A hobby brand sells indoor FPV quadcopters through a few large online shops, which reopen the price every year. Its pilots fly through video goggles in living rooms, halls and calm gardens, always in the dry. They hit walls, furniture and people's legs, so the spinning propellers need guards all round, and the craft must survive clumsy flying. Pilots change packs many times in an evening and replace worn propellers themselves. The range is sold in black, and its face is a horned helmet with a barred visor.

The video set, the pack and their plugs are already chosen. The maker moulds plastics, turns small metal parts and assembles by hand. It cannot fill polycarbonate walls under 1 mm, and it has no paint line.

| Target or limit | Value |
|---|---|
| Yearly volume | 20,000 |
| Class, motor to motor across the diagonal | 85 mm |
| Outline over the guards | at most 130 x 130 mm |
| Height | at most 65 mm |
| Mass with pack | at most 90 g |
| Flight time | 5 minutes |
| Full thrust | at least twice the weight |
| Fall on a hard floor | 2 m, no broken guard |
| Pack | two-cell, 7.4 V, 450 mAh, 20 A, XT30 plug; 60 x 16 x 14 mm, width and thickness vary by 0.5 mm |
| Pack change | no tools, no loose pieces |
| Pack retention | upside down, and at 5 g in any direction |
| Camera | 14 mm wide, M2 threads in its sides; tilt set by hand, 0 to 45 degrees |
| Video transmitter | 30 mm square, M2 holes on a 25.5 mm square |
| Video antenna | 3.2 mm stem |
| Propellers | a stocked size, pushed on a 1.5 mm shaft |
| Factory cost without video set and pack | 45 euros |

---

**What 90 g asks of a propeller**

At the mass limit each propeller carries 0.22 N in hover and must reach 0.44 N at full throttle. The 85 mm diagonal puts neighbouring motors 85/√2 = 60.1 mm apart. Each propeller also needs a tip gap of about 1.3 mm and a guard wall of about 1 mm all round. A 2.25 inch propeller would need 57.2 + 2.6 + 2.1 = 61.9 mm, so neighbouring guards would collide. A 2 inch one needs 55.5 mm and fits.

I choose the catalogue size 2015: two blades, 50.8 mm across. Its blades thin to 0.45 mm, which our shop cannot mould in polycarbonate, so they are bought.

With a thrust coefficient of about 0.12, still to be tested, 48,000 rpm (800 turns a second) gives 0.12 × 1.2 × 800² × 0.0508⁴ = 0.61 N each. Hover at 90 g then takes about 29,000 rpm.

**A motor that the pack can feed**

The motor is an outrunner with a stator 11 mm across and 3 mm high, wound for 11,000 rpm per volt. That gives 0.87 mN m per ampere. Iron and bearings take about 0.2 mN m.

- Hover at 90 g needs about 1.5 mN m, or 2.0 A. The motor is rated for 2.5 mN m lasting.
- Full throttle needs 4.3 mN m, or 5.2 A. Back-EMF is 48,000/11,000 = 4.36 V, and 5.2 A through 0.22 ohm adds 1.14 V. The controller therefore caps each motor at 5.5 V.
- The pack then sags to about 6.7 V and gives 4 × 4.3 A, plus 1.1 A for video and logic. That is 18.3 A against its 20 A.

There is no gearing. The propeller pushes straight on the shaft, with its seat 8.3 mm above the motor's foot. Two 1.5 x 4 x 2 mm bearings carry the shaft. Thrust pulls the rotor up, so a clip and shim under the lower bearing hold it. A spacer under the bell takes the push when a propeller is fitted.

Twelve magnets at 800 turns a second reverse the iron's field at 4.8 kHz. Eddy loss grows with the square of sheet thickness, so 0.35 mm sheet would lose about three times as much as 0.2 mm. M270-35A, by name a 0.35 mm grade, stands here for the thin grade NO20. Fifteen sheets make a stack. That is 1.2 million blanks a year, which pays for a progressive die. The motor base and bell cap are turned and milled from 6061-T6. The flux ring is turned from S235 tube, and the shaft from 420 stainless, hardened and ground.

**Guards and arms in one shot**

A routed carbon plate with four bolted guards would be stiffer, but it needs routing time and about twelve more screws on every craft. At 20,000 a year and 45 euros, one moulding wins. It forms the guard rings, struts, motor pads, board posts and pack slot.

The material is PP, because it bends and recovers where a stiff plastic cracks. PA6 would make the same shape about a quarter heavier (1.14 against 0.905 g/cm³).

The rings are 55.6 mm across at the top, 6 mm high and 1.05 mm thick. Each motor pad hangs on three pairs of 1.6 mm struts, which flare where they meet the ring. Rings, webs and posts are drafted, and the pack straps lean so that the two mould halves shut off on them. The tool needs no slides. Two slotted lugs at the tail can take a light strip.

**Boards turned clear of the propellers**

Set square to the craft, the 30 mm transmitter would put its corners 21.3 mm from the motor axes, over the 25.4 mm sweep of the blades, in their inflow. Turned 45 degrees, its flat sides lie 42.5 − 15 = 27.5 mm away and clear the tips.

The flight board, 1 mm FR4, shares the 25.5 mm hole pattern below the transmitter. It carries the processor, gyro, receiver and four speed controllers. Four silicone dampers hold it 1 mm above the rings, so motor vibration reaches the gyro mainly through rubber. Shoulder screws squeeze the dampers by 0.3 mm, whatever the assembler's hand.

**Keeping the pack in without a strap**

A rubber band is cheap, but it is a loose piece and resists sliding only by friction. Instead, the pack slides in from the tail over an EVA foam pad, which lifts it against trays under the rings. A stop at the nose and two teeth at the tail leave 60.8 mm for the 60 mm pack. Pressing the tail down frees it.

The foam pushes with about 6 N, and about 4 N on a thin pack. At 5 g downward the 28 g pack pulls with 1.4 N, 28.5 mm behind the point where its nose bears: 39 N mm. The foam resists with at least 4 N × 20 mm = 80 N mm. In the other directions the trays, the stop, the teeth and the straps' sides take the same 1.4 N.

The teeth are 2.2 mm high, but the pack's edge is rounded by 1.5 mm, so only 0.7 mm bears on its flat end. Taller teeth would hold better and make the pack harder to release.

**A helmet that does some work**

The canopy is a PP shell, 0.7 to 1 mm thick and black as moulded. A fork under its roof takes the camera between two M2 screws, which are both pivot and clamp. Ribs stop the tilt at 0 and 45 degrees. The skirt arches over the front propellers, and open bays let the transmitter's side corners out. This shape needs slides, which I accept here because they also form the fork's pivot holes and so save a separate camera bracket.

The visor is a separate piece with two pegs. The horn tips are separate too, so a snapped tip costs a small spare and not a canopy.

**Wires**

Three twisted leads run from each motor between its inner struts, in a 4.2 mm gap, and up into plated holes in the flight board, where they are soldered from above. Two 20 AWG leads hang between the pack straps and loop to the XT30 beside the pack. Camera and antenna leads are 70 mm long, so both can be plugged in with the canopy held beside the stack. The spare length coils under its roof.

**Putting it together, and taking it apart**

1. Build the motors. Press the foam into the frame and screw the motors on from below.
2. Thread the motor leads up through the flight board, seat it on its dampers, solder and trim the leads, add the transmitter and drive the four stack screws.
3. Fit camera, visor, horns and antenna to the canopy, plug in both video leads and drive the canopy's four screws.
4. Test motor directions, push on the propellers and slide in the pack.

A propeller pulls off by hand. The canopy comes off after two screws from above and two from below, with the pack out.

**Check against the brief**

| Target | Verdict |
|---|---|
| 20,000 a year | met: moulds, a progressive die and turned parts suit it |
| 85 mm diagonal | met |
| Outline 130 mm | met, 115.7 mm each way |
| Height 65 mm | met, 59.0 mm to the visor's crown |
| Mass 90 g | met, 80.2 g |
| 5 minutes | to be tested; hover at 90 g takes about 32 W, and 3.0 Wh of the pack's 3.3 lasts 5.6 minutes |
| Thrust twice the weight | to be tested; the estimate is 2.45 N against 0.79 N |
| 2 m fall | to be tested |
| Guards all round | met at the sides: rings from 21 to 27 mm high, blades between 22 and 26.1 mm; open above and below, as told under the trade-offs |
| Black, horned helmet, barred visor | met; black PP, two horns, six slots in the visor |
| Pack size, current and plug | met; 16.8 mm slot for packs up to 16.5 mm, foam for the thickness; about 18.3 A, and the controller takes the throttle back at 20 A |
| Pack change | met; the tail is pressed down by hand, and the foam and teeth stay on the frame |
| Pack retention | not yet shown; fresh foam gives 80 N mm against 39, so aged foam must keep half its push. Foam ageing to be tested; if it loses more, the pad must be firmer or thicker |
| Camera fit and tilt | met; 14 mm fork, M2 screws, stops at 0 and 45 degrees |
| Transmitter and antenna fit | met; 2 mm screw shoulders on a 25.5 mm square, and flats 3.0 mm apart that grip the 3.2 mm stem |
| Propellers | met, size 2015 |
| Dry use | met; bearings and boards are unsealed |
| 45 euros | not costed; the one-piece frame, its slide-free mould and the catalogue propellers serve it. Parts, tools and hand assembly must be priced before release |

Trade-offs:

- The motor leads are soldered to the board. Plugs that fit under it are catalogued at 1 A a pin and would carry 1 to 2 A in hover and 5 A in bursts, and overloaded pins can overheat just above the pack. Larger plugs would cost room and mass. Swapping a motor therefore takes an iron, with the canopy and transmitter off.
- The flight board has no heat sink. It relies on the propellers' air and must not run at full throttle without it. Its temperature in flight is to be tested.
- The pack has no protection circuit. The board measures volts and current and warns the pilot. A cell run flat can catch fire at its next charge, so the manual tells pilots to unplug the pack after landing, as the video goes on draining it, and to charge it only on a balance charger that refuses flat cells.
- The rings guard the blade tips from the side only. With the motor pads' tops at 14 mm, the hubs would stand 0.8 mm above the rings and the blades' leading edges about half a millimetre, where a leg or finger brushes them. The pads' tops therefore lie at 12.5 mm. That puts the hubs 0.7 mm and the blades about 0.9 mm below the rings' tops, and leaves the blade tips about 1.3 mm above the struts. Fingers, and flesh pressed hard on a ring, can still get in from above, and fingers also from below between the struts, so the manual tells pilots to unplug the pack before anyone touches a propeller. That doesn't help a leg or hand struck in flight. This stays open: the brand must say whether side guards are enough, or the rings need grids.

design.py (build123d, millimetres) builds the pieces and their assembly, and ends with product, the parts list, where each made piece names the folder of its shop programs. Part 1 of 2:

FILE: design.py
"""85 mm brushless whoop quadcopter. The nose points to -y, the craft's left to +x."""

import math
from functools import cache

from build123d import *


# ---- Layout
DIAGONAL = 85
ARM = DIAGONAL / 2 / math.sqrt(2)
STACK_PITCH = 25.5  # whoop board pattern, M2, set as a diamond
STACK_R = STACK_PITCH / math.sqrt(2)
EAR_R = 23.3
KEEL_Y = 25  # the canopy's nose and tail screws, driven from below
QUARTERS = (0, 90, 180, 270)
# Rotor: corner, hand (1 turns anticlockwise from above), angle of the blades
ROTORS = {"front left": ((1, -1), 1, 45), "front right": ((-1, -1), -1, 130), "rear right": ((-1, 1), 1, 47), "rear left": ((1, 1), -1, 130)}

# ---- Frame
RING_TOP, RING_LOW = 27, 21
RING_OUT, RING_WALL, RING_LEAN = 27.8, 1.05, 0.35
PAD_R, PAD_LOW, PAD_TOP, PAD_HOLE = 7.3, 11, 12.5, 4.2  # low enough to keep hubs and blades below the rings' tops
STRUT_W, STRUT_H, STRUT_PITCH, STRUT_TURNS = 1.6, 1.9, 5.8, (0, 118.5, -118.5)
FLARE_L, FLARE_W, FLARE_H = 2.8, 0.8, 0.9  # where a strut blends into its ring
WEB_AT, WEB_R, WEB_WALL, FRONT_WEB_WALL, WEB_HOLE = 41.5, 11.4, 1.2, 2.2, 1.0
RIB, RIB_TOP, LEAN, WELL_END = 1.1, 23.8, 0.25, 22.2
POST_D, POST_TOP, POST_PILOT, SPIGOT_D, SPIGOT_H = 4, 26, 1.3, 2.9, 0.7
EAR_POST_D, EAR_PILOT, SKIRT_Z = 3.4, 1.1, 28
KEEL_POCKET, KEEL_ROOF, KEEL_HOLE = (4.2, 3.2), 1.6, 1.6
LUG_X, LUG_Y, LUG_LOW, LUG_SLOT, LUG_DEEP = (9.2, 15), (49.7, 53.1), 20, 1.5, 2.6

# ---- Battery slot. A foam pad lifts the pack against two flat trays, between a stop at the nose and a catch at the tail
PACK, PACK_PLAY = (16, 60, 14), 0.4  # 2S 450 mAh stick pack, good to 0.5 in width and thickness
STRAP, STRAP_Y, SLOT_DRAFT, SHUT_OFF = 1.2, (5.4, 9.4), 0.25, 1.1
# 53 mm2 of EVA foam, squeezed by a third at 110 kPa, press with 6 N; with about 4 N on a thin pack and 9 N on a thick one
FOAM_W, FOAM_H, FOAM_Y, FOAM_RAMP, FOAM_SQUEEZE, FOAM_GRIP = 6, 4.5, (-8.4, 6.6), 8, 1.5, 0.1
FOAM_PINCH = 0.4  # the pocket pinches each flank of the pad, so that it stays in without a pack
KERB_T, KERB_H = 1, 1.3
PACK_Z = STRAP + FOAM_H - FOAM_SQUEEZE
PACK_TOP = PACK_Z + PACK[2]
TRAY_Y, TRAY_TOP = STACK_R - RIB / 2, PACK_TOP + RIB
RAMP_W, RAMP_END = 8, 10.9
STOP_Y, STOP_T, STOP_LOW = KEEL_Y + KEEL_POCKET[1] / 2, 1.8, 14
PACK_Y = PACK[1] / 2 + PACK_PLAY - STOP_Y
CATCH_Y, CATCH_H, CATCH_LAND, CATCH_L = PACK_Y + PACK[1] / 2 + PACK_PLAY, 2.2, 0.9, 4  # the pack's tail is pressed down to free it

# ---- Motor 1103; heights from the pad
MOTOR_PCD, MOTOR_SCREW, MOTOR_PITCH = 6.6, 1.4, 0.3  # three M1.4
BASE_D, BASE_T, TAB_W, TAB_T, TAB_END, BASE_FILLET = 10.4, 1.5, 3.2, 0.9, 10.9, 1.6
TUBE_D, TUBE_TOP, SEAT_D, STEP_BORE = 4.8, 5.8, 5.1, 3.3
BEARING = (1.5, 4, 2)  # 681XZZ
BEARING_SEAT, SEAT_CHAMFER, SLIP = BEARING[1] - 0.01, 0.15, 0.01  # outer rings pressed in, the shaft slides through the inner ones
BEARING_Z = (0.1, TUBE_TOP - BEARING[2])
STATOR_D, STATOR_Z, SLOTS, SHEET, SHEETS = 11, 2.5, 9, 0.2, 15
STATOR_BORE, YOKE_D, TOOTH_W, SHOE, SLOT_MOUTH, SLOT_CORNER = 4.86, 6.2, 1.0, 0.45, 0.9, 0.18
COAT, COAT_R = 0.1, (2.7, 5.35)  # epoxy between the stack and the coils; the bore and the pole faces stay bare
COIL_R, COIL_T = (3.3, 4.75), 0.5
BELL_D, FLUX_BORE, FLUX_Z = 13.6, 12.7, (2.2, 6.8)
POLES, MAGNET_W, MAGNET_T, MAGNET_H, MAGNET_PLAY, PUTTY_ARC = 12, 2.4, 0.65, 3.5, 0.05, 5
CAP_UNDER, CAP_RIM, CAP_CROWN, CAP_TOP, CAP_HUB_D = 6.4, 7.3, 7.9, 8.3, 4.6
COMB_BORE, COMB_H, COMB_PRESS, LEAD_IN = 11.5, 0.8, 0.02, 0.15  # the cap's skirt centres the flux ring, and its teeth space the magnets
WINDOWS, WINDOW_R, SPOKE, WINDOW_CORNER = 6, (2.9, 5.6), 0.9, 0.8
SHAFT_D, SHAFT_Z, SHAFT_CHAMFER, CAP_PRESS = BEARING[0] - SLIP, (-1.2, 13.5), 0.2, 0.01
CAP_BORE = SHAFT_D - CAP_PRESS
SHIM, SHIM_T, CLIP_T, GROOVE_D, GROOVE_W = (2.3, 1.55), 0.2, 0.3, 1.2, 0.4  # DIN 6799 size 1.2
END_FLOAT = 0.1
CLIP_Z = BEARING_Z[0] - END_FLOAT - SHIM_T - CLIP_T
GLUE, PRESS = 0.04, 0.03
SLEEVE_R, SLEEVE_WALL, WIRE_D = (7.8, 12.6), 0.3, 0.65
JOINT_R, JOINT_D, JOINT_PITCH, JOINT_START = 9, 1, 1.05, 5.9  # each phase's solder joint lies in a sleeve of its own on the tab

# ---- Propeller 2015, a catalogue size that comes from a propeller maker; heights from the hub's seat
HUB_D, HUB_H, POCKET_R, POCKET_DEEP, POCKET_RIB = 6.8, 5.5, (1.6, 2.6), 0.7, 1.1
HUB_BORE = SHAFT_D - 0.01  # push fit for a 1.5 mm shaft
BLADE_EDGE, CAMBER = 0.25, 0.04
AEROFOIL = ((0, 0), (0.06, 0.55), (0.16, 0.88), (0.32, 1), (0.55, 0.84), (0.8, 0.43), (1, 0))  # share of the chord, share of the swell between the edges
# Radius, leading edge, trailing edge, height of the leading edge, blade angle, thickness
BLADE = [(1.8, 2.4, -2.4, 4.6, 25, 1.4), (5.6, 3.6, -4.1, 4.9, 24, 1.05), (9.4, 3.9, -5.5, 5.1, 22, 0.85), (13.2, 3.8, -5.4, 5.1, 20, 0.7),
         (17, 3.1, -4.4, 4.9, 18, 0.6), (20.8, 1.9, -3.5, 4.6, 16, 0.5), (25.2, 0.2, -3.1, 4.2, 14, 0.45)]

# ---- Canopy. Its shell is what lies inside both the cheeks and the helmet. Each row: height, then the half outline from nose to tail
WALL = 0.7
CHEEKS = [
    (26, [(0, -28.2), (3.6, -27.4), (6.6, -24.9), (10.4, -20.4), (13.7, -15.9), (17.3, -10.1), (20.6, -4), (18.1, 4.2), (13.2, 10.7), (9.2, 17.3), (4.7, 23.5), (0, 25.7)]),
    (35, [(0, -27.3), (3.5, -26.6), (6.4, -24.3), (10.2, -20), (13.3, -15.5), (16.5, -9.8), (18.8, -3.8), (16.4, 3.1), (12.1, 9.8), (8.4, 15.7), (4.3, 20.6), (0, 22.2)]),
    (43, [(0, -26.4), (3.4, -25.7), (6.2, -23.7), (9.9, -19.6), (12.7, -15.2), (15.1, -9.6), (16.1, -3.5), (14, 2.5), (11.1, 8.3), (7.6, 13.6), (4, 17.6), (0, 19)]),
    (51, [(0, -25.5), (3.2, -24.9), (6, -23), (9.5, -19.2), (12.1, -14.8), (13.7, -9.4), (13.8, -3.4), (12.3, 2), (10, 7), (6.8, 11.6), (3.6, 15), (0, 16.1)]),
    (60, [(0, -24.5), (3, -24), (5.7, -22.2), (9, -18.7), (11.5, -14.4), (12.8, -9.2), (12.6, -3.3), (11.2, 1.6), (9, 6), (6.1, 10), (3.2, 12.8), (0, 13.7)]),
]
HELMET = [
    (25, [(0, -31), (11, -29), (21, -23), (28, -11), (28, 4), (22, 18), (12, 28), (0, 31)]),
    (33, [(0, -28.2), (9.6, -26.5), (18.4, -21), (24.4, -10.6), (24.4, 2.4), (18.8, 14.6), (10, 23.2), (0, 25.8)]),
    (40.5, [(0, -25.3), (8, -23.8), (15.4, -19), (20.4, -10.2), (20.2, 0.6), (15.2, 10.6), (8, 17.4), (0, 19.6)]),
    (46, [(0, -23.1), (6.6, -21.8), (12.8, -17.4), (16.8, -10), (16.4, -1), (12.2, 6.8), (6.4, 11.8), (0, 13.4)]),
    (50, [(0, -21.3), (5.4, -20.2), (10.4, -16.4), (13.3, -10), (13, -2.6), (9.6, 3.4), (5, 7), (0, 8)]),
    (53.5, [(0, -19.5), (4, -18.6), (7.6, -15.4), (9.6, -10), (9.4, -3.8), (7.2, 0.6), (3.8, 3), (0, 3.6)]),
    (56.3, [(0, -17.6), (2.5, -16.9), (4.7, -14.4), (5.8, -10), (5.7, -5), (4.5, -1.5), (2.4, 0), (0, 0.4)]),
    (58, [(0, -15.4), (1.1, -14.9), (1.9, -13.2), (2.3, -10), (2.3, -6.2), (1.9, -3.6), (1.1, -2.5), (0, -2.2)]),
]
SKIRT_ARCH = [(-25.5, 28), (-20, 30), (-14, 30.7), (-8.5, 28)]
BAY_ARCH = [(-3.4, 28), (-2.6, 36.5), (1.5, 40), (8.5, 40.6), (15, 37), (20, 28)]
LENS_WINDOW = (48.1, 6.2, 7.6)  # height of its middle, half width, half height
VENT = [(-20.4, 44.2), (-16, 46.4), (-10, 47), (-10, 42), (-11, 38.4)]
CHEEK_HOLE = (-3.3, 44, 2.1, 1.4, 40)  # middle, half length, half width, slant
SPINE = [(0, 55.8), (3, 53.7), (7, 51.3), (10.6, 50.3), (13, 47.3), (13, 40), (0, 48)]
SPINE_HALF, SPINE_HOLE = 5.2, (7.7, 1.9, 1.3)
EAR_D, EAR_T, EAR_RIM, EAR_HOLE, EAR_RELIEF = 6.2, 1.5, 2.3, 1.6, 3.6
EAR_ARM, EAR_RISE = [(16.6, -8.4), (17.8, -8.4), (20.3, -7.1), (25.2, -2.3), (21, 1), (19, -2.6)], 25  # the arm's plan, and how steeply its back rises into the cheek
SCOOP, SCOOP_R = (19.8, -4), 1.6  # a channel from here to the ear's screw
BOSS_D, BOSS_H, BOSS_PILOTS = 3.4, 4.5, (3.6, 9)  # for the tail and nose screws; the long pilot cores the nose boss out
# Brow: place along the craft, its arch from the middle outward, height of its underside. The notch parts it into the roots of the horns
BROW = [(-2.3, [(0, 58.2), (4.6, 57), (8.6, 54.5), (12.7, 50.9)], 48.6), (1.9, [(0, 55.8), (4.8, 55.2), (9, 54.5), (13.3, 53)], 49.4),
        (6, [(0, 56.4), (5, 56.1), (10, 55.1), (13.7, 53.6)], 51)]
NOTCH = [(8.3, 1.7), (10.3, 7)]
HORN_SEAM = (6, [(10, 55.1), (13.7, 53.6), (13.5, 51), (9.9, 50.9)])
HORN_TIP = (15.3, [(11.6, 57.4), (13.5, 56.6), (13.45, 55.6), (11.55, 55.6)])
TENON, TENON_L, TENON_GRIP = (11.7, 52.35, 2, 1.6), 2.4, 0.06  # a horn's oblong tenon (middle, width, height) clocks it, and wedges in its socket
PEG_D, PEG_GRIP, PEG_BEAD = 1.6, 0.2, 1.64  # the visor's round pegs bite into the flats of square sockets, and their beads click in behind
# Visor
VISOR_T, VISOR_PEG = 1.2, (4.4, -10, 55)
VISOR_FRONT, VISOR_BACK = [(0, -17.2), (6.5, -15.3), (12.9, -12)], [(12.9, -7.7), (6.5, -4.9), (0, -3.5)]
VISOR_SLOTS = [[(0.9, -15.2), (3.4, -14.6), (3.4, -5.4), (0.9, -5)], [(5.4, -14.1), (8, -12.9), (8, -7), (5.4, -6.2)], [(9.6, -12.2), (11.9, -11), (11.9, -8.7), (9.6, -8)]]

# ---- Camera, 14 mm class with M2 side holes
PIVOT_Y, PIVOT_Z, TILT, TILT_RANGE = -12.4, 44.6, 30, (0, 45)
CAMERA_W, CAMERA_L, LENS_D, LENS_REACH, GLASS_D = 14, 5.5, 8.2, 9.8, 5.6
FORK_T, FORK_HALF, PIVOT_HOLE = 1.2, 2.8, 2.1
# ---- Video antenna
ANTENNA_Y, ANTENNA_Z, ANTENNA_LEAN = 15, 46.2, 23
ANTENNA_D, ANTENNA_H, STEM_D, STEM_L, COLLAR = 9.6, 11.8, 3.2, 4, (7, 5.6)
CUP, LIP = (5.1, 4.8), (17.4, 41)  # the antenna's cup in the collar; where the cup's lip leaves the seat, and its slope
ANTENNA_SEAT = Pos(0, ANTENNA_Y, ANTENNA_Z) * Rot(-ANTENNA_LEAN, 0, 0)

# ---- Board stack. Boards lie square to their own axes and are turned 45 degrees in the craft
BOARD_W, BOARD_T, BOARD_Z, BOARD_EAR, BOARD_HOLE = 29, 1.0, RING_TOP + 1, 2.7, 3.2  # clear above the rings, so that it floats on its dampers
DAMPER_D, DAMPER_BORE, DAMPER_SQUEEZE = 4.4, 2.1, 0.3
SHOULDER_D, SHOULDER_L = 2, 7  # the stack screws' shoulders seat on the posts and set the dampers' squeeze
VIDEO_W, VIDEO_T = 30, 1.0
VIDEO_Z = POST_TOP + SPIGOT_H + SHOULDER_L - VIDEO_T
PHASE_R, PHASE_PITCH, PHASE_HOLE = 6.4, 1.8, 0.6  # three plated holes for each motor's leads, soldered from above
DIAMOND = Rot(0, 0, 45)
LEAD_PADS, LEAD_HOLE, LEAD_D = ((-0.7, 3), (-3, 0.7)), 1.6, 1.8  # plus, minus
CAPACITOR_AT, CAPACITOR = (0.9, -0.9), (5, 7)
HARNESS_PADS = [(u, -13.2) for u in (-6.8, -5.2, -3.6, -2)]  # 5 V, ground, transmit, receive
AERIAL_PAD = (-13.3, 8.2)
VIDEO_SOCKET = (-3.5, -12.9, 8, 4.2, 2.9)  # JST SH, six ways: middle, then size
VIDEO_EYES, EYE_D, COAX_AT = [(14.35, -14.35), (13.8, -9.9), (13.8, -3.4)], 2, (13.2, -6.9)
UFL_D, UFL_Z = 2, (0.4, 1.25, 2.1)  # U.FL: top of the socket's foot, of its barrel and of the plug
CAMERA_SOCKET = (0, 11.5, 10, 3, 1.2)  # 20-way micro-coaxial connector: middle, then size
LOOP_AT, LOOP_R = (2.8, 2.6), (3.9, 5.8)  # the camera's spare lead coils inside the antenna's, and each runs out toward its plug
XT30, XT30_AT, XT30_L, XT30_PINS = (5.2, 10.2), (-13.4, -7), 9, (7.6, 2.6)


def turned(outline, angle=360):
    """A body of revolution about z from its (radius, height) outline."""
    with BuildPart() as body:
        with BuildSketch(Plane.XZ):
            Polygon(*outline, align=None)
        revolve(axis=Axis.Z, revolution_arc=angle)
    return body.part


def tapered(*levels):
    """A drafted block through levels (z, x0, x1, y0, y1)."""
    return Solid.make_loft([Wire.make_polygon([(x0, y0, z), (x1, y0, z), (x1, y1, z), (x0, y1, z)]) for z, x0, x1, y0, y1 in levels], ruled=True)


def peg(at, low, high, d_low, d_high):
    """An upright drafted cylinder."""
    return Pos(*at) * turned([(0, low), (d_low / 2, low), (d_high / 2, high), (0, high)])


def square_socket(low, high, draft):
    """A drafted square hole for a trim peg; the corners take up what the flats displace."""
    half = (PEG_D - PEG_GRIP) / 2
    return tapered((low, *(-half, half) * 2), (high, *(-half - draft, half + draft) * 2))


def both(body):
    """A body and its twin on the other side of the craft."""
    return [body, body.mirror(Plane.YZ)]


def motor_place(corner):
    """A motor's axis on the floor, with x toward the middle of the craft."""
    return Pos(corner[0] * ARM, corner[1] * ARM) * Rot(0, 0, math.degrees(math.atan2(-corner[1], -corner[0])))


MOTOR_PLACES = [motor_place(corner) for corner, _, _ in ROTORS.values()]
RING_IN = RING_OUT - RING_WALL
RING_FOOT = RING_IN - RING_LEAN


# ---- Frame
@cache
def spider():
    """A motor pad on three pairs of struts that rise to the ring."""
    knee, reach = PAD_R + 1.4, RING_FOOT + 0.3
    blend, half = RING_FOOT - FLARE_L, STRUT_W / 2
    with BuildPart() as strut:
        with BuildSketch(Plane.XZ):
            Polygon((knee, PAD_LOW), (RING_FOOT - 1, RING_LOW - 0.3), (reach, RING_LOW + 0.2), (reach, RING_LOW + STRUT_H + FLARE_H), (RING_FOOT - 1.6, RING_LOW + STRUT_H - 0.6), (knee - 1.2, PAD_TOP), (knee - 1.2, PAD_LOW), align=None)
        extrude(amount=half + FLARE_W, both=True)
        with BuildSketch(Plane.XY.offset(PAD_LOW)):
            with BuildLine():
                Polyline((0, 0), (0, half), (blend, half))
                TangentArc((blend, half), (reach, half + FLARE_W), tangent=(1, 0))
                Line((reach, half + FLARE_W), (reach, 0))
                mirror(about=Plane.XZ)
            make_face()
        extrude(amount=RING_TOP - PAD_LOW, mode=Mode.INTERSECT)
    with BuildPart() as arms:
        with BuildSketch(Plane.XY.offset(PAD_LOW)) as plan:
            Circle(PAD_R)
            with Locations([Rot(0, 0, turn) * Pos(knee / 2, 0) for turn in STRUT_TURNS]):
                with GridLocations(0, STRUT_PITCH, 1, 2):
                    Rectangle(knee, STRUT_W)
            fillet([v for v in plan.vertices() if abs(math.hypot(v.X, v.Y) - PAD_R) < 0.01], 0.9)
            Circle(PAD_HOLE / 2, mode=Mode.SUBTRACT)
            with PolarLocations(MOTOR_PCD / 2, 3, start_angle=60):
                Circle(MOTOR_SCREW / 2 + 0.1, mode=Mode.SUBTRACT)
        extrude(amount=PAD_TOP - PAD_LOW)
        with Locations([Rot(0, 0, turn) for turn in STRUT_TURNS]):
            with GridLocations(0, STRUT_PITCH, 1, 2):
                add(strut.part)
    return arms.part


def between_rings(body, low, r_low, top, r_top):
    """What is left of a body outside four cones about the motors' axes."""
    with BuildPart() as rest:
        add(body)
        add([place * peg((0, 0), low, top, 2 * r_low, 2 * r_top) for place in MOTOR_PLACES], mode=Mode.SUBTRACT)
    return rest.part


def hollow(*levels):
    """An opening between the rings' walls, drafted from above."""
    return between_rings(tapered(*levels), STOP_LOW, RING_OUT + LEAN, RING_TOP, RING_OUT + 0.05)


def tray_end(z):
    """The rear tray's end leans, so that the mould's halves shut off on it."""
    return CATCH_Y + CATCH_L + SHUT_OFF * (z - PACK_TOP) / RING_LOW


@cache
def wells():
    """The four-pointed opening under the flight board, which goes down to the trays at nose and tail, and the gap between the rear rings, which parts the catch into two teeth."""
    low, step = WELL_END - LEAN, LEAN * (RING_LOW - TRAY_TOP) / (RING_TOP - RING_LOW)
    tray = hollow((TRAY_TOP, -6, 6, STACK_R, low - step), (RING_LOW, -6, 6, STACK_R, low))
    gap = hollow((PACK_TOP - CATCH_H, -5, 5, STOP_Y + RIB + LEAN, tray_end(PACK_TOP - CATCH_H)), (RING_TOP, -5, 5, STOP_Y + RIB, tray_end(RING_TOP)))
    return [hollow((RING_LOW, *(-low, low) * 2), (RING_TOP, *(-WELL_END, WELL_END) * 2)), tray, tray.mirror(Plane.XZ), gap]


def pack_slots(wall=0.0):
    """The rooms in the two battery straps, or with a wall their outsides."""
    half, low = PACK[0] / 2 + PACK_PLAY + wall, 0 if wall else STRAP
    grow = SHUT_OFF * low / RING_LOW
    loop = tapered((low, -half, half, STRAP_Y[0] - grow, STRAP_Y[1] + grow), (RING_LOW, -half - SLOT_DRAFT, half + SLOT_DRAFT, STRAP_Y[0] - SHUT_OFF, STRAP_Y[1] + SHUT_OFF))
    return [loop, loop.mirror(Plane.XZ)]


def foam_pocket():
    return tapered(*[(z, FOAM_PINCH - FOAM_W / 2, FOAM_W / 2 - FOAM_PINCH, FOAM_Y[0] + FOAM_GRIP, FOAM_Y[1] - FOAM_GRIP) for z in (STRAP, STRAP + KERB_H)])


def keel_pockets():
    """Rooms for the heads of the nose and tail screws, open to the driver from below."""
    x, y = (size / 2 for size in KEEL_POCKET)
    pocket = tapered((PACK_TOP, -x, x, KEEL_Y - y, KEEL_Y + y), (SKIRT_Z - KEEL_ROOF, 0.1 - x, x - 0.1, KEEL_Y - y + 0.08, KEEL_Y + y - 0.08))
    return [pocket, pocket.mirror(Plane.XZ)]


def lug_slots():
    """Grooves for the ends of a light strip."""
    y, x = sum(LUG_Y) / 2, LUG_X[0]
    return both(tapered((LUG_LOW + 1, x, x + LUG_DEEP - 0.1, y - LUG_SLOT / 2 + 0.25, y + LUG_SLOT / 2 - 0.25), (RING_TOP, x - 0.6, x + LUG_DEEP, y - LUG_SLOT / 2, y + LUG_SLOT / 2)))


def web(turn):
    """A curved web between two rings; the front one is thicker."""
    wall, shift = (FRONT_WEB_WALL, 1.6) if turn == 180 else (WEB_WALL, 0)
    r = WEB_R + shift
    return Rot(0, 0, turn) * Pos(0, WEB_AT + r) * Rot(0, 0, 218) * turned([(r - wall + 0.25, RING_LOW), (r - 0.1, RING_LOW), (r, RING_TOP), (r - wall, RING_TOP)], 104)


@cache
def stack_post(low):
    """A post on its ribs in one point of the well, with a spigot that centres the damper."""
    r, top = POST_D / 2, POST_TOP + SPIGOT_H
    with BuildPart() as post:
        add(tapered((low, TRAY_Y, TRAY_Y + RIB, -5.4, 5.4), (RIB_TOP, TRAY_Y + 0.05, TRAY_Y + RIB - 0.05, -5.4, 5.4)))
        add(tapered((low, STACK_R, WELL_END + 0.3, -RIB / 2, RIB / 2), (RIB_TOP, STACK_R, WELL_END + 0.3, -RIB / 2 + 0.05, RIB / 2 - 0.05)))
        add(Pos(STACK_R, 0) * turned([(0, low), (r + 0.05, low), (r - 0.05, POST_TOP), (SPIGOT_D / 2, POST_TOP), (SPIGOT_D / 2, top - 0.3), (SPIGOT_D / 2 - 0.15, top), (0, top)]))
    return post.part


@cache
def ear_post():
    with BuildPart() as post:
        add(Solid.make_loft([Wire.make_circle(EAR_POST_D / 2, Plane((x, 0, z))) for x, z in ((EAR_R - LEAN, RING_LOW), (EAR_R, RING_TOP))]))
        add(peg((EAR_R, 0), RING_TOP, SKIRT_Z, EAR_POST_D - 0.1, EAR_POST_D - 0.2))
    return post.part


@cache
def trays():
    """The flat seats for the pack's back, under the rings at nose and tail; the front one ends in the stop, the rear one in the catch."""
    nose = STOP_Y + STOP_T
    with BuildPart() as seats:
        add(tapered((PACK_TOP, -8, 8, 0.1 - nose, -TRAY_Y), (RING_LOW, -8, 8, 0.07 - nose, -TRAY_Y)))
        add(tapered((RING_LOW, -5, 5, 0.07 - nose, -WELL_END), (RING_TOP, -5, 5, -nose, -WELL_END)))
        add(tapered((STOP_LOW, -8, 8, 0.25 - nose, -STOP_Y - 0.15), (PACK_TOP, -8, 8, 0.1 - nose, -STOP_Y)))
        add(tapered(*[(z, -8, 8, TRAY_Y, tray_end(z)) for z in (PACK_TOP, RING_LOW)]))
        add(tapered(*[(z, -5, 5, WELL_END, tray_end(z)) for z in (RING_LOW, RING_TOP)]))
        add(tapered((PACK_TOP - CATCH_H, -8, 8, CATCH_Y + 0.03, CATCH_Y + CATCH_LAND), (PACK_TOP, -8, 8, CATCH_Y, tray_end(PACK_TOP))))
    return between_rings(seats.part, STOP_LOW, RING_FOOT + 0.25, RING_TOP, RING_FOOT)


@cache
def cradle():
    """The battery straps on their two beams, the link that holds the foam pad, and the ramps that lead the pack's nose under the trays."""
    x, half, top = PACK[0] / 2 + PACK_PLAY + SLOT_DRAFT, FOAM_W / 2 + KERB_T, STRAP + KERB_H
    edge = lambda z: STRAP_Y[1] + SHUT_OFF * z / RING_LOW
    with BuildPart() as holder:
        add(pack_slots(RIB))
        add(pack_slots(), mode=Mode.SUBTRACT)
        add(both(tapered((RING_LOW, x, x + RIB, -12.6, 12.6), (RIB_TOP, x + 0.05, x + RIB - 0.05, -12.5, 12.5))))
        # Link and ramps
        with BuildSketch(Plane.YZ):
            Polygon((-edge(0), 0), (edge(0), 0), (edge(STRAP), STRAP), (FOAM_Y[1] + 0.6, top), (-edge(top), top), align=None)
        extrude(amount=half, both=True)
        add(foam_pocket(), mode=Mode.SUBTRACT)
        with BuildSketch(Plane.YZ):
            Polygon((TRAY_Y, PACK_TOP), (TRAY_Y, TRAY_TOP), (RAMP_END, RING_LOW + RIB), (RAMP_END, RING_LOW), align=None)
            mirror(about=Plane.YZ)
        extrude(amount=RAMP_W / 2, both=True)
    return holder.part


@cache
def make_frame():
    end = WELL_END + RIB
    with BuildPart() as frame:
        # The walls of the well, the webs and the light strip lugs
        add(tapered((RING_LOW, *(-end + LEAN, end - LEAN) * 2), (RING_TOP, *(-end, end) * 2)))
        add([web(turn) for turn in QUARTERS] + both(tapered((LUG_LOW, LUG_X[0] + 0.1, LUG_X[1] - 2, LUG_Y[0] + 0.1, LUG_Y[1] - 0.1), (RING_TOP, *LUG_X, *LUG_Y))))
        # Guard rings and the pack's trays
        add([place * peg((0, 0), RING_LOW, RING_TOP, 2 * (RING_OUT - RING_LEAN), 2 * RING_OUT) for place in MOTOR_PLACES])
        bore = turned([(0, LUG_LOW), (RING_FOOT + 0.6, LUG_LOW), (RING_FOOT + 0.5, RING_LOW), (RING_FOOT, RING_LOW), (RING_IN, RING_TOP), (0, RING_TOP)])
        add([place * bore for place in MOTOR_PLACES], mode=Mode.SUBTRACT)
        add(trays())
        add([place * peg((0, 0), RING_LOW, RING_TOP, 2 * RING_FOOT, 2 * RING_IN) for place in MOTOR_PLACES], mode=Mode.SUBTRACT)
        add([*wells(), *lug_slots(), *keel_pockets()], mode=Mode.SUBTRACT)
        # Motor pads, posts and battery holder
        add([place * spider() for place in MOTOR_PLACES] + [Rot(0, 0, turn) * stack_post(TRAY_TOP if turn % 180 else RING_LOW) for turn in QUARTERS])
        add([*both(ear_post()), *(peg((0, y), RING_TOP, SKIRT_Z, POST_D, POST_D - 0.1) for y in (KEEL_Y, -KEEL_Y))])
        add(cradle())
        add(frame_holes(), mode=Mode.SUBTRACT)
    return frame.part


def frame_holes():
    """Pilot holes for the thread-forming screws, clearance holes at nose and tail, and the hole in the front web."""
    holes = [peg((0, -WEB_AT - FRONT_WEB_WALL / 2), RING_LOW, RING_TOP, WEB_HOLE, WEB_HOLE + 0.12)]
    holes += [Rot(0, 0, turn) * peg((STACK_R, 0), RING_LOW + 0.9, POST_TOP + SPIGOT_H, POST_PILOT - 0.05, POST_PILOT + 0.05) for turn in QUARTERS]
    holes += both(peg((EAR_R, 0), RING_LOW + 2, SKIRT_Z, EAR_PILOT - 0.05, EAR_PILOT + 0.05))
    return holes + [peg((0, y), SKIRT_Z - KEEL_ROOF, SKIRT_Z, KEEL_HOLE, KEEL_HOLE + 0.05) for y in (KEEL_Y, -KEEL_Y)]


def make_pack_pad():
    """Cut in its side view from foam sheet; the pack rides up its ramp."""
    front, rear = FOAM_Y
    with BuildPart() as pad:
        with BuildSketch():
            Polygon((front, 0), (rear, 0), (rear, KERB_H), (rear - FOAM_RAMP, FOAM_H), (front, FOAM_H), align=None)
        extrude(amount=FOAM_W)
    return pad.part


# ---- Canopy
def outline(z, half, inset):
    """A closed symmetric curve through a half outline, moved inward by inset."""
    ring = [Vector(x, y, z) for x, y in half[::-1] + [(-x, y) for x, y in half[1:-1]]]
    along = [(ring[(k + 1) % len(ring)] - p).normalized() + (p - ring[k - 1]).normalized() for k, p in enumerate(ring)]
    points = [p + Vector(t.Y, -t.X).normalized() * inset for p, t in zip(ring, along)]
    return Wire([Edge.make_spline(points, periodic=True, parameters=list(range(len(points) + 1)))])


@cache
def helmet(inset=0.0):
    return Solid.make_loft([outline(z - inset, half, inset) for z, half in HELMET])


@cache
def hull(inset=0.0):
    """The canopy's body above its skirt; with an inset, the room in it."""
    with BuildPart() as body:
        add(Solid.make_loft([outline(z - inset / 2, half, inset * 1.1) for z, half in CHEEKS]))
        add(helmet(inset), mode=Mode.INTERSECT)
        split(bisect_by=Plane.XY.offset(SKIRT_Z - inset))
    return body.part


@cache
def arches():
    """The arch of the skirt over the front rings, and the open bay behind the ears."""
    with BuildPart() as cut:
        for arch in (SKIRT_ARCH, BAY_ARCH):
            with BuildSketch(Plane.YZ):
                with BuildLine():
                    Spline(*arch)
                    Polyline(arch[-1], (arch[-1][0], SKIRT_Z - 1), (arch[0][0], SKIRT_Z - 1), arch[0])
                make_face()
            extrude(amount=30, both=True)
    return cut.part


@cache
def ears():
    """Screw tabs at both sides, on arms that rise into the cheeks; relieved for the board stack."""
    high = 7
    with BuildPart() as tabs:
        for z, lean in ((SKIRT_Z, 0), (SKIRT_Z + high, 0.2)):
            with BuildSketch(Plane.XY.offset(z)) as plan:
                Polygon(*[(x - lean, y + lean) for x, y in EAR_ARM], align=None)
                fillet(plan.vertices().sort_by_distance((*EAR_ARM[2], 0))[0], 4)
        loft(ruled=True)
        along = Plane((EAR_R, 0, SKIRT_Z), x_dir=(-1, -1, 0), z_dir=(-1, 1, 0))
        with BuildSketch(along):
            Polygon((-4, 0), (12, 0), (12, EAR_RIM + 10 * math.tan(math.radians(EAR_RISE))), (2, EAR_RIM), (-4, EAR_RIM), align=None)
        extrude(amount=6, both=True, mode=Mode.INTERSECT)
        add(peg((EAR_R, 0), SKIRT_Z, SKIRT_Z + EAR_RIM, EAR_D, EAR_D - 0.2))
        add(peg((STACK_R, 0), SKIRT_Z, SKIRT_Z + high, 2 * EAR_RELIEF, 2 * EAR_RELIEF + 0.2), mode=Mode.SUBTRACT)
        add(channel(SCOOP, (EAR_R, 0), (SKIRT_Z + EAR_T, SCOOP_R), (SKIRT_Z + high, SCOOP_R + 0.3)), mode=Mode.SUBTRACT)
        mirror(about=Plane.YZ)
    return tabs.part


def channel(start, end, *levels):
    """A drafted, round-ended bar between two places in plan, through levels (z, radius)."""
    start, end = Vector(start), Vector(end)
    with BuildPart() as bar:
        for z, r in levels:
            with BuildSketch(Plane.XY.offset(z)):
                SlotCenterPoint((start + end) / 2, end, 2 * r)
        loft(ruled=True)
    return bar.part


@cache
def tail_boss():
    """Stands on the outside of the tail, under the antenna."""
    with BuildPart() as boss:
        add(channel((0, KEEL_Y - 2), (0, KEEL_Y), (SKIRT_Z, BOSS_D / 2), (SKIRT_Z + BOSS_H, BOSS_D / 2 - 0.1)))
        add(hull(WALL / 2), mode=Mode.SUBTRACT)
    return boss.part


def boss_pilots():
    return [peg((0, y), SKIRT_Z, SKIRT_Z + deep, EAR_PILOT + 0.05, EAR_PILOT - 0.05) for y, deep in zip((KEEL_Y, -KEEL_Y), BOSS_PILOTS)]


@cache
def ribs():
    """The camera's fork, its stops at both ends of the tilt, and the bosses for the visor's pegs and the nose and tail screws."""
    x, y, top = CAMERA_W / 2, PIVOT_Y, 60
    lean = (top - PIVOT_Z) * math.tan(math.radians(0.7))
    low = PIVOT_Z - FORK_HALF
    front = y - CAMERA_L / 2
    up = Vector(0, -1, 0).rotate(Axis.X, -TILT_RANGE[1])
    touch = [Vector(0, y, PIVOT_Z) + up * s + up.rotate(Axis.X, -90) * LENS_D / 2 for s in (7.2, LENS_REACH - 0.6)]
    with BuildPart() as inside:
        add(tapered((low, x + 0.03, x + FORK_T - 0.03, y - FORK_HALF + 0.6, y + FORK_HALF - 0.6), (PIVOT_Z + 1.8, x + 0.0, x + FORK_T + 0.02, y - FORK_HALF, y + FORK_HALF), (top, x - lean, x + FORK_T + lean, y - FORK_HALF - 1.4, y + FORK_HALF + 1)))
        add(tapered((PIVOT_Z + 5.5, x - 1.8, x + 0.6, front - 1, front), (top, x - 2, x + 0.6, front - 1.2, front + 0.12)))
        add(peg(VISOR_PEG[:2], VISOR_PEG[2], top, 2 * PEG_D, 2 * PEG_D + 0.2))
        mirror(about=Plane.YZ)
        add(Solid.make_loft([Wire.make_polygon([(s * 0.45, p.Y, p.Z) for s, p in zip((-1, 1, 1, -1), (touch[0], touch[0], touch[1], touch[1]))]),
                             Wire.make_polygon([(s * 0.55, p.Y + d, top) for s, p, d in zip((-1, 1, 1, -1), (touch[0], touch[0], touch[1], touch[1]), (0.1, 0.1, -0.1, -0.1))])], ruled=True))
        for way in (1, -1):
            add(channel((0, way * KEEL_Y), (0, way * (KEEL_Y + 4)), (SKIRT_Z, BOSS_D / 2 - 0.1), (LENS_WINDOW[0], BOSS_D / 2 + 0.1)))
        add(hull(WALL / 2), mode=Mode.INTERSECT)
    return inside.part


def across(y, points):
    return Wire.make_polygon([(x, y, z) for x, z in points])


@cache
def notch():
    """Parts the back of the brow into the roots of the two horns."""
    with BuildPart() as cut:
        for z, draft in ((34, -0.2), (60, 0.1)):
            with BuildSketch(Plane.XY.offset(z)) as plan:
                half = [(x + draft, y - draft) for x, y in NOTCH]
                Polygon(*half, *[(-x, y) for x, y in half[::-1]], align=None)
                fillet(plan.vertices().group_by(Axis.Y)[0], 1.5)
        loft(ruled=True)
    return cut.part


@cache
def crest():
    """What stands on the shell: brow, horn roots, spine and antenna collar."""
    sections = []
    for y, arch, under in BROW:
        top = [Vector(-x, y, z) for x, z in arch[:0:-1]] + [Vector(x, y, z) for x, z in arch]
        foot = [top[-1], Vector(arch[-1][0] - 0.2, y, under), Vector(0, y, under - 0.5), Vector(0.2 - arch[-1][0], y, under), top[0]]
        sections.append(Wire([Edge.make_spline(top, parameters=list(range(len(top)))), *(Edge.make_line(p, q) for p, q in zip(foot, foot[1:]))]))
    with BuildPart() as brow:
        add(Solid.make_loft(sections))
        add(notch(), mode=Mode.SUBTRACT)
    with BuildPart() as spine:
        with BuildSketch(Plane.YZ):
            Polygon(*SPINE, align=None)
        extrude(amount=SPINE_HALF + 1, both=True)
        add(tapered((40, -SPINE_HALF - 0.8, SPINE_HALF + 0.8, -1, 14), (58, -SPINE_HALF + 0.6, SPINE_HALF - 0.6, -1, 14)), mode=Mode.INTERSECT)
    seat = lambda y: ANTENNA_Z + (ANTENNA_Y - y) * math.tan(math.radians(ANTENNA_LEAN))
    crown = (ANTENNA_Y - CUP[1] + 1, seat(LIP[0]) + (LIP[0] - ANTENNA_Y + CUP[1] - 1) * math.tan(math.radians(LIP[1])))
    with BuildPart() as collar:
        add(Solid.make_loft([Wire([Edge.make_ellipse(COLLAR[0] + grow, COLLAR[1] + grow, Plane((0, ANTENNA_Y - 0.6, z)))]) for z, grow in ((38, 0.2), (52, -0.3))]))
        with BuildSketch(Plane.YZ):
            Polygon((8, 37), (22, 37), (22, seat(22)), (LIP[0], seat(LIP[0])), crown, (8, crown[1]), align=None)
        extrude(amount=COLLAR[0] + 1, both=True, mode=Mode.INTERSECT)
    return [brow.part, spine.part, collar.part]


@cache
def antenna_cup():
    with BuildPart() as cup:
        add(Solid.make_loft([Wire([Edge.make_ellipse(CUP[0] + grow, CUP[1] + grow, Plane((0, ANTENNA_Y + 0.3, z)))]) for z, grow in ((42, 0), (56, 0.25))]))
        split(bisect_by=Plane(ANTENNA_SEAT))
    return cup.part


@cache
def room():
    """The inside of the shell, with the collar cored out round the antenna's boss."""
    middle = (0, ANTENNA_Y - 0.6)
    with BuildPart() as inside:
        add(Solid.make_loft([Wire([Edge.make_ellipse(COLLAR[0] - inset, COLLAR[1] - inset, Plane((*middle, z)))]) for z, inset in ((36, 0.8), (50, 1.3))]))
        split(bisect_by=Plane(ANTENNA_SEAT).offset(-1.1), keep=Keep.BOTTOM)
        add(peg(middle, 36, 50, STEM_D + 2.1, STEM_D + 2.6), mode=Mode.SUBTRACT)
        add(hull(WALL))
    return inside.part


@cache
def top_cuts():
    """Openings made from above: the hole in the spine, holes for the visor's pegs and for the ears' screws."""
    y, a, b = SPINE_HOLE
    cuts = [Solid.make_loft([Wire([Edge.make_ellipse(a + grow, b + grow, Plane((0, y, z)))]) for z, grow in ((46.5, -0.15), (60, 0.55))])]
    cuts += both(Pos(*VISOR_PEG[:2]) * square_socket(VISOR_PEG[2], 60, 0.04))
    return cuts + both(peg((EAR_R, 0), SKIRT_Z, SKIRT_Z + EAR_T, EAR_HOLE, EAR_HOLE + 0.1))


@cache
def lens_window():
    z, a, b = LENS_WINDOW
    return Solid.make_loft([Wire([Edge.make_ellipse(b + grow, a + grow, Plane((0, y, z), x_dir=(0, 0, 1), z_dir=(0, 1, 0)))]) for y, grow in ((-17, -0.2), (-40, 0.8))])


@cache
def side_cuts():
    """The left cheek's vent and small hole, and the camera's pivot hole in line with the vent."""
    far = 40
    with BuildPart() as vent:
        for x, draft in ((CAMERA_W / 2 + FORK_T + 0.4, 0), (far, 0.8)):
            with BuildSketch(Plane.YZ.offset(x)) as section:
                Polygon(*VENT[::-1], align=None)
                fillet([v for v in section.vertices() if v.X > -12], 0.9)
                fillet(section.vertices().sort_by(Axis.X)[0], 0.5)
                if draft:
                    offset(amount=draft, kind=Kind.INTERSECTION)
        loft(ruled=True)
    y, z, a, b, slant = CHEEK_HOLE
    across_craft = lambda x, y, z: Plane((x, y, z), x_dir=(0, 1, 0), z_dir=(1, 0, 0))
    hole = Solid.make_loft([Wire([Edge.make_ellipse(a + grow, b + grow, Plane(across_craft(x, y, z).location * Rot(0, 0, slant)))]) for x, grow in ((12, 0), (far, 0.45))])
    pivot = across_craft(0, PIVOT_Y, PIVOT_Z).location * peg((0, 0), CAMERA_W / 2 - 0.5, far, PIVOT_HOLE - 0.02, PIVOT_HOLE + 1)
    return [vent.part, hole, pivot]


def tenon(*levels):
    """A horn's tenon or socket through levels (depth ahead of the seam, growth all round)."""
    x, z, wide, high = TENON
    corners = lambda grow: [(x + u * (wide / 2 + grow), z + v * (high / 2 + grow)) for u, v in ((-1, -1), (1, -1), (1, 1), (-1, 1))]
    return Solid.make_loft([across(HORN_SEAM[0] - depth, corners(grow)) for depth, grow in levels], ruled=True)


def horn_socket(beyond=0.01):
    """With a length beyond the seam, the pin that forms it. It has room at its end for the horn's gate scar."""
    return tenon((-beyond, 0.01 * beyond), (0, 0), (TENON_L + 0.6, 0))


def antenna_bore():
    """Four flats grip the antenna's stem."""
    with BuildPart() as bore:
        with BuildSketch():
            Circle(STEM_D / 2 + 0.15)
            Rectangle(STEM_D - PEG_GRIP, STEM_D - PEG_GRIP, rotation=45, mode=Mode.INTERSECT)
        extrude(amount=-8)
    return ANTENNA_SEAT * bore.part


@cache
def make_canopy():
    with BuildPart() as canopy:
        add(hull())
        add(crest())
        add([arches(), antenna_cup()], mode=Mode.SUBTRACT)
        add(ears())
        add(room(), mode=Mode.SUBTRACT)
        add([tail_boss(), ribs()])
        add([*top_cuts(), *boss_pilots()], mode=Mode.SUBTRACT)
        add([lens_window(), antenna_bore(), *both(horn_socket())], mode=Mode.SUBTRACT)
        for cut in side_cuts():
            add(both(cut), mode=Mode.SUBTRACT)
    return canopy.part


@cache
def visor_plan():
    """The visor's outline with its six slots, as an upright prism."""
    with BuildPart() as prism:
        with BuildSketch(Plane.XY.offset(46)) as plan:
            with BuildLine():
                Spline(*VISOR_FRONT)
                Line(VISOR_FRONT[-1], VISOR_BACK[0])
                Spline(*VISOR_BACK)
                mirror(about=Plane.YZ)
            make_face()
            fillet([v for v in plan.vertices() if abs(v.X) > 1], 1)
            for slot in VISOR_SLOTS:
                for side in (1, -1):
                    with BuildSketch(mode=Mode.SUBTRACT) as opening:
                        Polygon(*[(side * x, y) for x, y in slot][::side], align=None)
                        fillet(opening.vertices(), 0.5)
        extrude(amount=16)
    return prism.part


def visor_pegs():
    r = PEG_D / 2
    return both(Pos(*VISOR_PEG) * turned([(0, -1.2), (r - 0.25, -1.2), (PEG_BEAD / 2, -0.35), (r - 0.02, -0.05), (r + 0.01, 2.7), (0, 2.7)]))


@cache
def make_visor():
    with BuildPart() as visor:
        add(visor_plan())
        add(helmet(-VISOR_T * 0.85), mode=Mode.INTERSECT)
        add(helmet(-0.02), mode=Mode.SUBTRACT)
        add(visor_pegs())
    return visor.part


@cache
def make_left_horn():
    grip = TENON_GRIP / 2
    with BuildPart() as horn:
        add(Solid.make_loft([across(*HORN_SEAM), across(*HORN_TIP)], ruled=True))
        add(tenon((0, grip), (TENON_L - 0.5, grip), (TENON_L, -0.2)))
    return horn.part


def make_right_horn():
    with BuildPart() as horn:
        add(make_left_horn().mirror(Plane.YZ))
    return horn.part


# ---- Propellers
def blade_edges(row):
    """The middles of the leading and the trailing edge at one radius."""
    r, lead, trail, z, angle, _ = row
    return Vector(r, lead, z), Vector(r, trail, z - (lead - trail) * math.tan(math.radians(angle)))


def aerofoil(row):
    lead, trail = blade_edges(row)
    chord, thick = (lead - trail).length, row[-1]
    top, under = ([lead + (trail - lead) * t + Vector(0, 0, 4 * CAMBER * chord * t * (1 - t) + side * (BLADE_EDGE + swell * (thick - BLADE_EDGE)) / 2) for t, swell in AEROFOIL] for side in (1, -1))
    steps = [math.sqrt(t) for t, _ in AEROFOIL]
    return Wire([Edge.make_spline(top, parameters=steps), Edge.make_line(top[-1], under[-1]), Edge.make_spline(under, parameters=steps), Edge.make_line(under[0], top[0])])


@cache
def blade():
    return Solid.make_loft([aerofoil(row) for row in BLADE])


@cache
def make_left_propeller():
    """Turns anticlockwise, seen from above."""
    with BuildPart() as propeller:
        add(turned([(0, 0), (HUB_D / 2 - 0.9, 0), (HUB_D / 2, 1.6), (HUB_D / 2 - 0.06, HUB_H), (0, HUB_H)]))
        add([blade(), Rot(0, 0, 180) * blade()])
        add(hub_holes(), mode=Mode.SUBTRACT)
    return propeller.part


@cache
def hub_holes():
    """Four pockets in the hub, and its bore with a lead-in."""
    with BuildPart() as holes:
        with BuildSketch(Plane.XY.offset(HUB_H)):
            Circle(POCKET_R[1])
            Circle(POCKET_R[0], mode=Mode.SUBTRACT)
            with PolarLocations(0, 2, angular_range=180):
                Rectangle(HUB_D, POCKET_RIB, mode=Mode.SUBTRACT)
        extrude(amount=-POCKET_DEEP)
        add(turned([(0, 0), (HUB_BORE / 2 + 0.3, 0), (HUB_BORE / 2, 0.3), (HUB_BORE / 2, HUB_H), (0, HUB_H)]))
    return holes.part


def make_right_propeller():
    """Turns clockwise."""
    with BuildPart() as propeller:
        add(make_left_propeller().mirror(Plane.XZ))
    return propeller.part


# ---- Motors
STACK_H = SHEETS * SHEET
MAGNET_Z = STATOR_Z + (STACK_H - MAGNET_H) / 2
COMB_Z = MAGNET_Z + MAGNET_H - COMB_H
TAIL_Z = TAB_T + JOINT_D / 2
ABOVE = (Align.CENTER, Align.CENTER, Align.MIN)


def base_flange():
    """Round, with a tab that carries the leads."""
    with BuildSketch() as flange:
        Circle(BASE_D / 2)
        Rectangle(TAB_END + 1, TAB_W, align=(Align.MIN, Align.CENTER))
        fillet([v for v in flange.vertices() if abs(math.hypot(v.X, v.Y) - BASE_D / 2) < 0.01 and v.X > 0], BASE_FILLET)
        Circle(TAB_END, mode=Mode.INTERSECT)
    return flange.sketch


def base_holes():
    return [Vector(MOTOR_PCD / 2, 0).rotate(Axis.Z, turn) for turn in (60, 180, 300)]


def make_motor_base():
    bore, step, c = BEARING_SEAT / 2, STEP_BORE / 2, SEAT_CHAMFER
    seat = BEARING_Z[0] + BEARING[2]
    with BuildPart() as base:
        extrude(base_flange(), amount=TAB_T)
        Cylinder(BASE_D / 2, BASE_T, align=ABOVE)
        add(turned([(0, BASE_T), (SEAT_D / 2, BASE_T), (SEAT_D / 2, STATOR_Z), (TUBE_D / 2, STATOR_Z), (TUBE_D / 2, TUBE_TOP), (0, TUBE_TOP)]))
        add(turned([(0, 0), (bore + c, 0), (bore, c), (bore, seat), (step, seat), (step, BEARING_Z[1]), (bore, BEARING_Z[1]), (bore, TUBE_TOP - c), (bore + c, TUBE_TOP), (0, TUBE_TOP)]), mode=Mode.SUBTRACT)
        with Locations(base_holes()):
            Cylinder(MOTOR_SCREW / 2, BASE_T, align=ABOVE, mode=Mode.SUBTRACT)
    return base.part


def slot_outline():
    """A winding slot about the x axis, from the yoke out through its mouth."""
    lean = math.pi / SLOTS
    side = lambda r: (r * math.cos(lean) + TOOTH_W / 2 * math.sin(lean), r * math.sin(lean) - TOOTH_W / 2 * math.cos(lean))
    shoe = STATOR_D / 2 - SHOE
    half = [side(YOKE_D / 2), side(shoe - 0.05), (shoe, SLOT_MOUTH / 2), (STATOR_D / 2 + 0.5, SLOT_MOUTH / 2)]
    return [(x, -y) for x, y in half] + half[::-1]


def stator_plan(outside, inside, grow=0.0):
    """A ring with the winding slots, each narrowed by grow."""
    with BuildSketch() as slot:
        Polygon(*slot_outline(), align=None)
        fillet(slot.vertices(), SLOT_CORNER)
        if grow:
            offset(amount=-grow)
    with BuildSketch() as plan:
        Circle(outside)
        Circle(inside, mode=Mode.SUBTRACT)
        with PolarLocations(0, SLOTS, start_angle=180 / SLOTS):
            add(slot.sketch, mode=Mode.SUBTRACT)
    return plan.sketch


def make_lamination():
    with BuildPart() as lamination:
        extrude(stator_plan(STATOR_D / 2, STATOR_BORE / 2), amount=SHEET)
    return lamination.part


def make_stator_insulation():
    """Epoxy over both ends of the stack and through its slots."""
    with BuildPart() as coat:
        extrude(Pos(0, 0, -COAT) * stator_plan(COAT_R[1], COAT_R[0], COAT), amount=STACK_H + 2 * COAT)
        extrude(stator_plan(STATOR_D / 2, STATOR_BORE / 2), amount=STACK_H, mode=Mode.SUBTRACT)
    return coat.part

def make_winding():
    """Nine coils in three phases, the ring of their links, and three tails over the base's tab."""
    wide, high = TOOTH_W + 2 * COAT, STACK_H + 2 * COAT
    with BuildPart() as coil:
        with BuildSketch(Plane.YZ.offset(COIL_R[0])):
            with Locations((0, STATOR_Z + STACK_H / 2)):
                RectangleRounded(wide + 2 * COIL_T, high + 2 * COIL_T, COIL_T + 0.2)
                Rectangle(wide, high, mode=Mode.SUBTRACT)
        extrude(amount=COIL_R[1] - COIL_R[0])
    low = STATOR_Z - COAT - COIL_T
    with BuildPart() as winding:
        with PolarLocations(0, SLOTS):
            add(coil.part)
        add(turned([(4.2, low + 0.05), (4.6, low + 0.05), (4.6, low + 0.35), (4.2, low + 0.35)]))
        with BuildSketch(Plane.XZ):
            Polygon((4.15, low - 0.2), (5.3, low - 0.2), (5.7, TAIL_Z - 0.1), (JOINT_R, TAIL_Z - 0.1), (JOINT_R, TAIL_Z + 0.1), (5.8, TAIL_Z + 0.1), (5.4, low), (4.4, low), (4.4, low + 0.2), (4.15, low + 0.2), align=None)
        tail = extrude(amount=0.12, both=True, mode=Mode.PRIVATE)
        with GridLocations(0, JOINT_PITCH, 1, 3):
            add(tail)
    return winding.part


def make_joint_sleeve():
    return ring(JOINT_D, WIRE_D + 0.05, TAB_END - JOINT_START)


def make_lead_sleeve():
    """Adhesive-lined sleeving right round the tab and the three sleeved joints; it shrinks down on the leads."""
    high, exit_w, exit_h = TAB_T + JOINT_D, 3 * WIRE_D + 0.3, WIRE_D + 0.2
    tube = [(SLEEVE_R[0], high / 2, TAB_W, high), (TAB_END + 0.3, high / 2, TAB_W, high), (SLEEVE_R[1], TAIL_Z, exit_w, exit_h)]
    with BuildPart() as sleeve:
        for wall, mode in ((SLEEVE_WALL, Mode.ADD), (0, Mode.SUBTRACT)):
            for r, z, w, h in tube:
                with BuildSketch(Plane.YZ.offset(r)):
                    with Locations((0, z)):
                        RectangleRounded(w + 2 * wall, h + 2 * wall, 1.5 * wall) if wall else Rectangle(w, h)
            loft(ruled=True, mode=mode)
    return sleeve.part


def ring(outside, inside, height):
    with BuildPart() as part:
        with BuildSketch():
            Circle(outside / 2)
            Circle(inside / 2, mode=Mode.SUBTRACT)
        extrude(amount=height)
    return part.part


def make_bearing_outer_ring():
    return ring(BEARING[1], 2.4, BEARING[2])


def make_bearing_inner_ring():
    return ring(2.3, BEARING[0], BEARING[2])


def make_shim():
    return ring(*SHIM, SHIM_T)


def make_bell_spacer():
    """Carries a push on the propeller from the cap to the upper bearing's inner ring."""
    return ring(*SHIM, CAP_UNDER - TUBE_TOP)


def make_shaft_clip():
    with BuildPart() as clip:
        with BuildSketch():
            Circle(1.5)
            Circle(GROOVE_D / 2, mode=Mode.SUBTRACT)
            Polygon((0, -0.5), (0.5, -0.5), (1.6, -0.9), (1.6, 0.9), (0.5, 0.5), (0, 0.5), align=None, mode=Mode.SUBTRACT)
        extrude(amount=CLIP_T)
    return clip.part


def make_shaft():
    """A plain ground pin with the clip's groove."""
    r, c, (low, top) = SHAFT_D / 2, SHAFT_CHAMFER, SHAFT_Z
    with BuildPart() as shaft:
        with BuildSketch(Plane.XZ):
            Polygon((0, low), (r - c, low), (r, low + c), (r, CLIP_Z), (GROOVE_D / 2, CLIP_Z), (GROOVE_D / 2, CLIP_Z + GROOVE_W), (r, CLIP_Z + GROOVE_W), (r, top - c), (r - c, top), (0, top), align=None)
        revolve(axis=Axis.Z)
    return shaft.part


@cache
def cap_window():
    """One of the cooling windows between the spokes, about the x axis."""
    with BuildSketch() as window:
        Circle(WINDOW_R[1])
        Circle(WINDOW_R[0], mode=Mode.SUBTRACT)
        lean = math.pi / WINDOWS
        apex = SPOKE / 2 / math.sin(lean)
        Polygon((apex, 0), (apex + BELL_D, -BELL_D * math.tan(lean)), (apex + BELL_D, BELL_D * math.tan(lean)), align=None, mode=Mode.INTERSECT)
        fillet([v for v in window.vertices() if abs(v.Y) > 0.01], WINDOW_CORNER)
    return window.sketch


def cap_crown():
    """The cap's top, from the rim to the propeller's seat."""
    return [(BELL_D / 2, CAP_RIM - 0.1), (BELL_D / 2 - 0.5, CAP_RIM), (CAP_HUB_D / 2 + 0.4, CAP_CROWN), (CAP_HUB_D / 2, CAP_TOP)]


def make_bell_cap():
    bore, skirt, c = CAP_BORE / 2, (FLUX_BORE + COMB_PRESS) / 2, LEAD_IN
    with BuildPart() as cap:
        with BuildSketch(Plane.XZ):
            Polygon((bore, CAP_UNDER + c), (bore + c, CAP_UNDER), (COMB_BORE / 2, CAP_UNDER), (COMB_BORE / 2, COMB_Z), (skirt - c, COMB_Z), (skirt, COMB_Z + 2 * c), (skirt, FLUX_Z[1]), (BELL_D / 2, FLUX_Z[1]),
                    *cap_crown(), (bore, CAP_TOP), align=None)
        revolve(axis=Axis.Z)
        with BuildSketch(Plane.XY.offset(CAP_UNDER)):
            with PolarLocations(0, WINDOWS):
                add(cap_window())
        extrude(amount=CAP_TOP - CAP_UNDER, mode=Mode.SUBTRACT)
        # A seat for each magnet's end
        with BuildSketch(Plane.XY.offset(COMB_Z)):
            with PolarLocations(COMB_BORE / 2, POLES):
                Rectangle(2, MAGNET_W + MAGNET_PLAY)
        extrude(amount=COMB_H, mode=Mode.SUBTRACT)
    return cap.part


def make_flux_ring():
    r, bore, c, high = BELL_D / 2, FLUX_BORE / 2, LEAD_IN, FLUX_Z[1] - FLUX_Z[0]
    with BuildPart() as flux:
        with BuildSketch(Plane.XZ):
            Polygon((bore, 0), (r, 0), (r, high), (bore + c, high), (bore, high - c), align=None)
        revolve(axis=Axis.Z)
    return flux.part


def make_magnet():
    """An arc with parallel flanks, about the x axis."""
    outside = FLUX_BORE - GLUE
    with BuildPart() as magnet:
        add(ring(outside, outside - 2 * MAGNET_T, MAGNET_H))
        Box(BELL_D, MAGNET_W, MAGNET_H, align=(Align.MIN, Align.CENTER, Align.MIN), mode=Mode.INTERSECT)
    return magnet.part


def make_balancing_putty():
    """A dab in the gap between two magnets, wherever the balancing machine finds the bell light."""
    r = FLUX_BORE / 2
    return turned([(r - 0.55, 0), (r, 0), (r, 2.4), (r - 0.55, 2.4)], PUTTY_ARC)


# ---- Screws: thread, length, head diameter, head height
MOTOR_BOLT, EAR_BOLT, STACK_BOLT, CAMERA_BOLT = (MOTOR_SCREW, 3, 2.5, 0.8), (1.4, 4.5, 2.8, 1.0), (1.6, SHOULDER_L + 4, 3.2, 1.2), (2, 5, 3.2, 1.1)
CAMERA_THREAD = 4.5  # depth of the side holes


def screw(d, length, head, high):
    """A cross-recessed pan head screw for precision work (JCIS 10-70)."""
    with BuildPart() as bolt:
        Cylinder(head / 2, high, align=ABOVE)
        fillet(bolt.edges().sort_by(Axis.Z)[-1], high / 2)
        with BuildSketch(Plane.XY.offset(high)):
            with PolarLocations(0, 2, angular_range=180):
                Rectangle(0.55 * head, 0.13 * head)
        extrude(amount=-0.6 * high, mode=Mode.SUBTRACT)
        with Locations((0, 0, -length)):
            Cylinder(d / 2, length, align=ABOVE)
    return bolt.part


def make_motor_screw():
    return screw(*MOTOR_BOLT)


def make_canopy_screw():
    return screw(*EAR_BOLT)


def make_stack_screw():
    with BuildPart() as bolt:
        add(screw(*STACK_BOLT))
        with Locations((0, 0, -SHOULDER_L)):
            Cylinder(SHOULDER_D / 2, SHOULDER_L, align=ABOVE)
    return bolt.part


def make_camera_screw():
    return screw(*CAMERA_BOLT)


# ---- Flight board and what hangs on it
@cache
def board_outline():
    with BuildSketch() as plan:
        Rectangle(BOARD_W, BOARD_W)
        with GridLocations(STACK_PITCH, STACK_PITCH, 2, 2):
            Circle(BOARD_EAR)
        fillet([v for v in plan.vertices() if abs(max(abs(v.X), abs(v.Y)) - BOARD_W / 2) < 0.01], 1)
    return plan.sketch


def make_flight_board():
    # The capacitor's pins and their holes are in the board's layout only
    with BuildPart() as board:
        with BuildSketch():
            add(board_outline())
            with GridLocations(STACK_PITCH, STACK_PITCH, 2, 2):
                Circle(BOARD_HOLE / 2, mode=Mode.SUBTRACT)
            with Locations(*LEAD_PADS):
                Circle(LEAD_HOLE / 2, mode=Mode.SUBTRACT)
            with PolarLocations(PHASE_R, len(ROTORS)):
                with GridLocations(0, PHASE_PITCH, 1, 3):
                    Circle(PHASE_HOLE / 2, mode=Mode.SUBTRACT)
        extrude(amount=BOARD_T)
    return board.part


def make_damper():
    """A grommet in the board's corner, long enough to carry the transmitter; its foot sits over the post's spigot."""
    r, neck, bore = DAMPER_D / 2, BOARD_HOLE / 2, DAMPER_BORE / 2
    low, high, top = BOARD_Z - POST_TOP, BOARD_Z + BOARD_T - POST_TOP, VIDEO_Z + DAMPER_SQUEEZE - POST_TOP
    with BuildPart() as damper:
        with BuildSketch(Plane.XZ):
            Polygon((bore, SPIGOT_H), (SPIGOT_D / 2, SPIGOT_H), (SPIGOT_D / 2, 0), (r - 0.2, 0), (r, 0.6), (r, low), (neck, low), (neck, high), (r, high), (r - 0.2, top), (bore, top), align=None)
        revolve(axis=Axis.Z)
    return damper.part
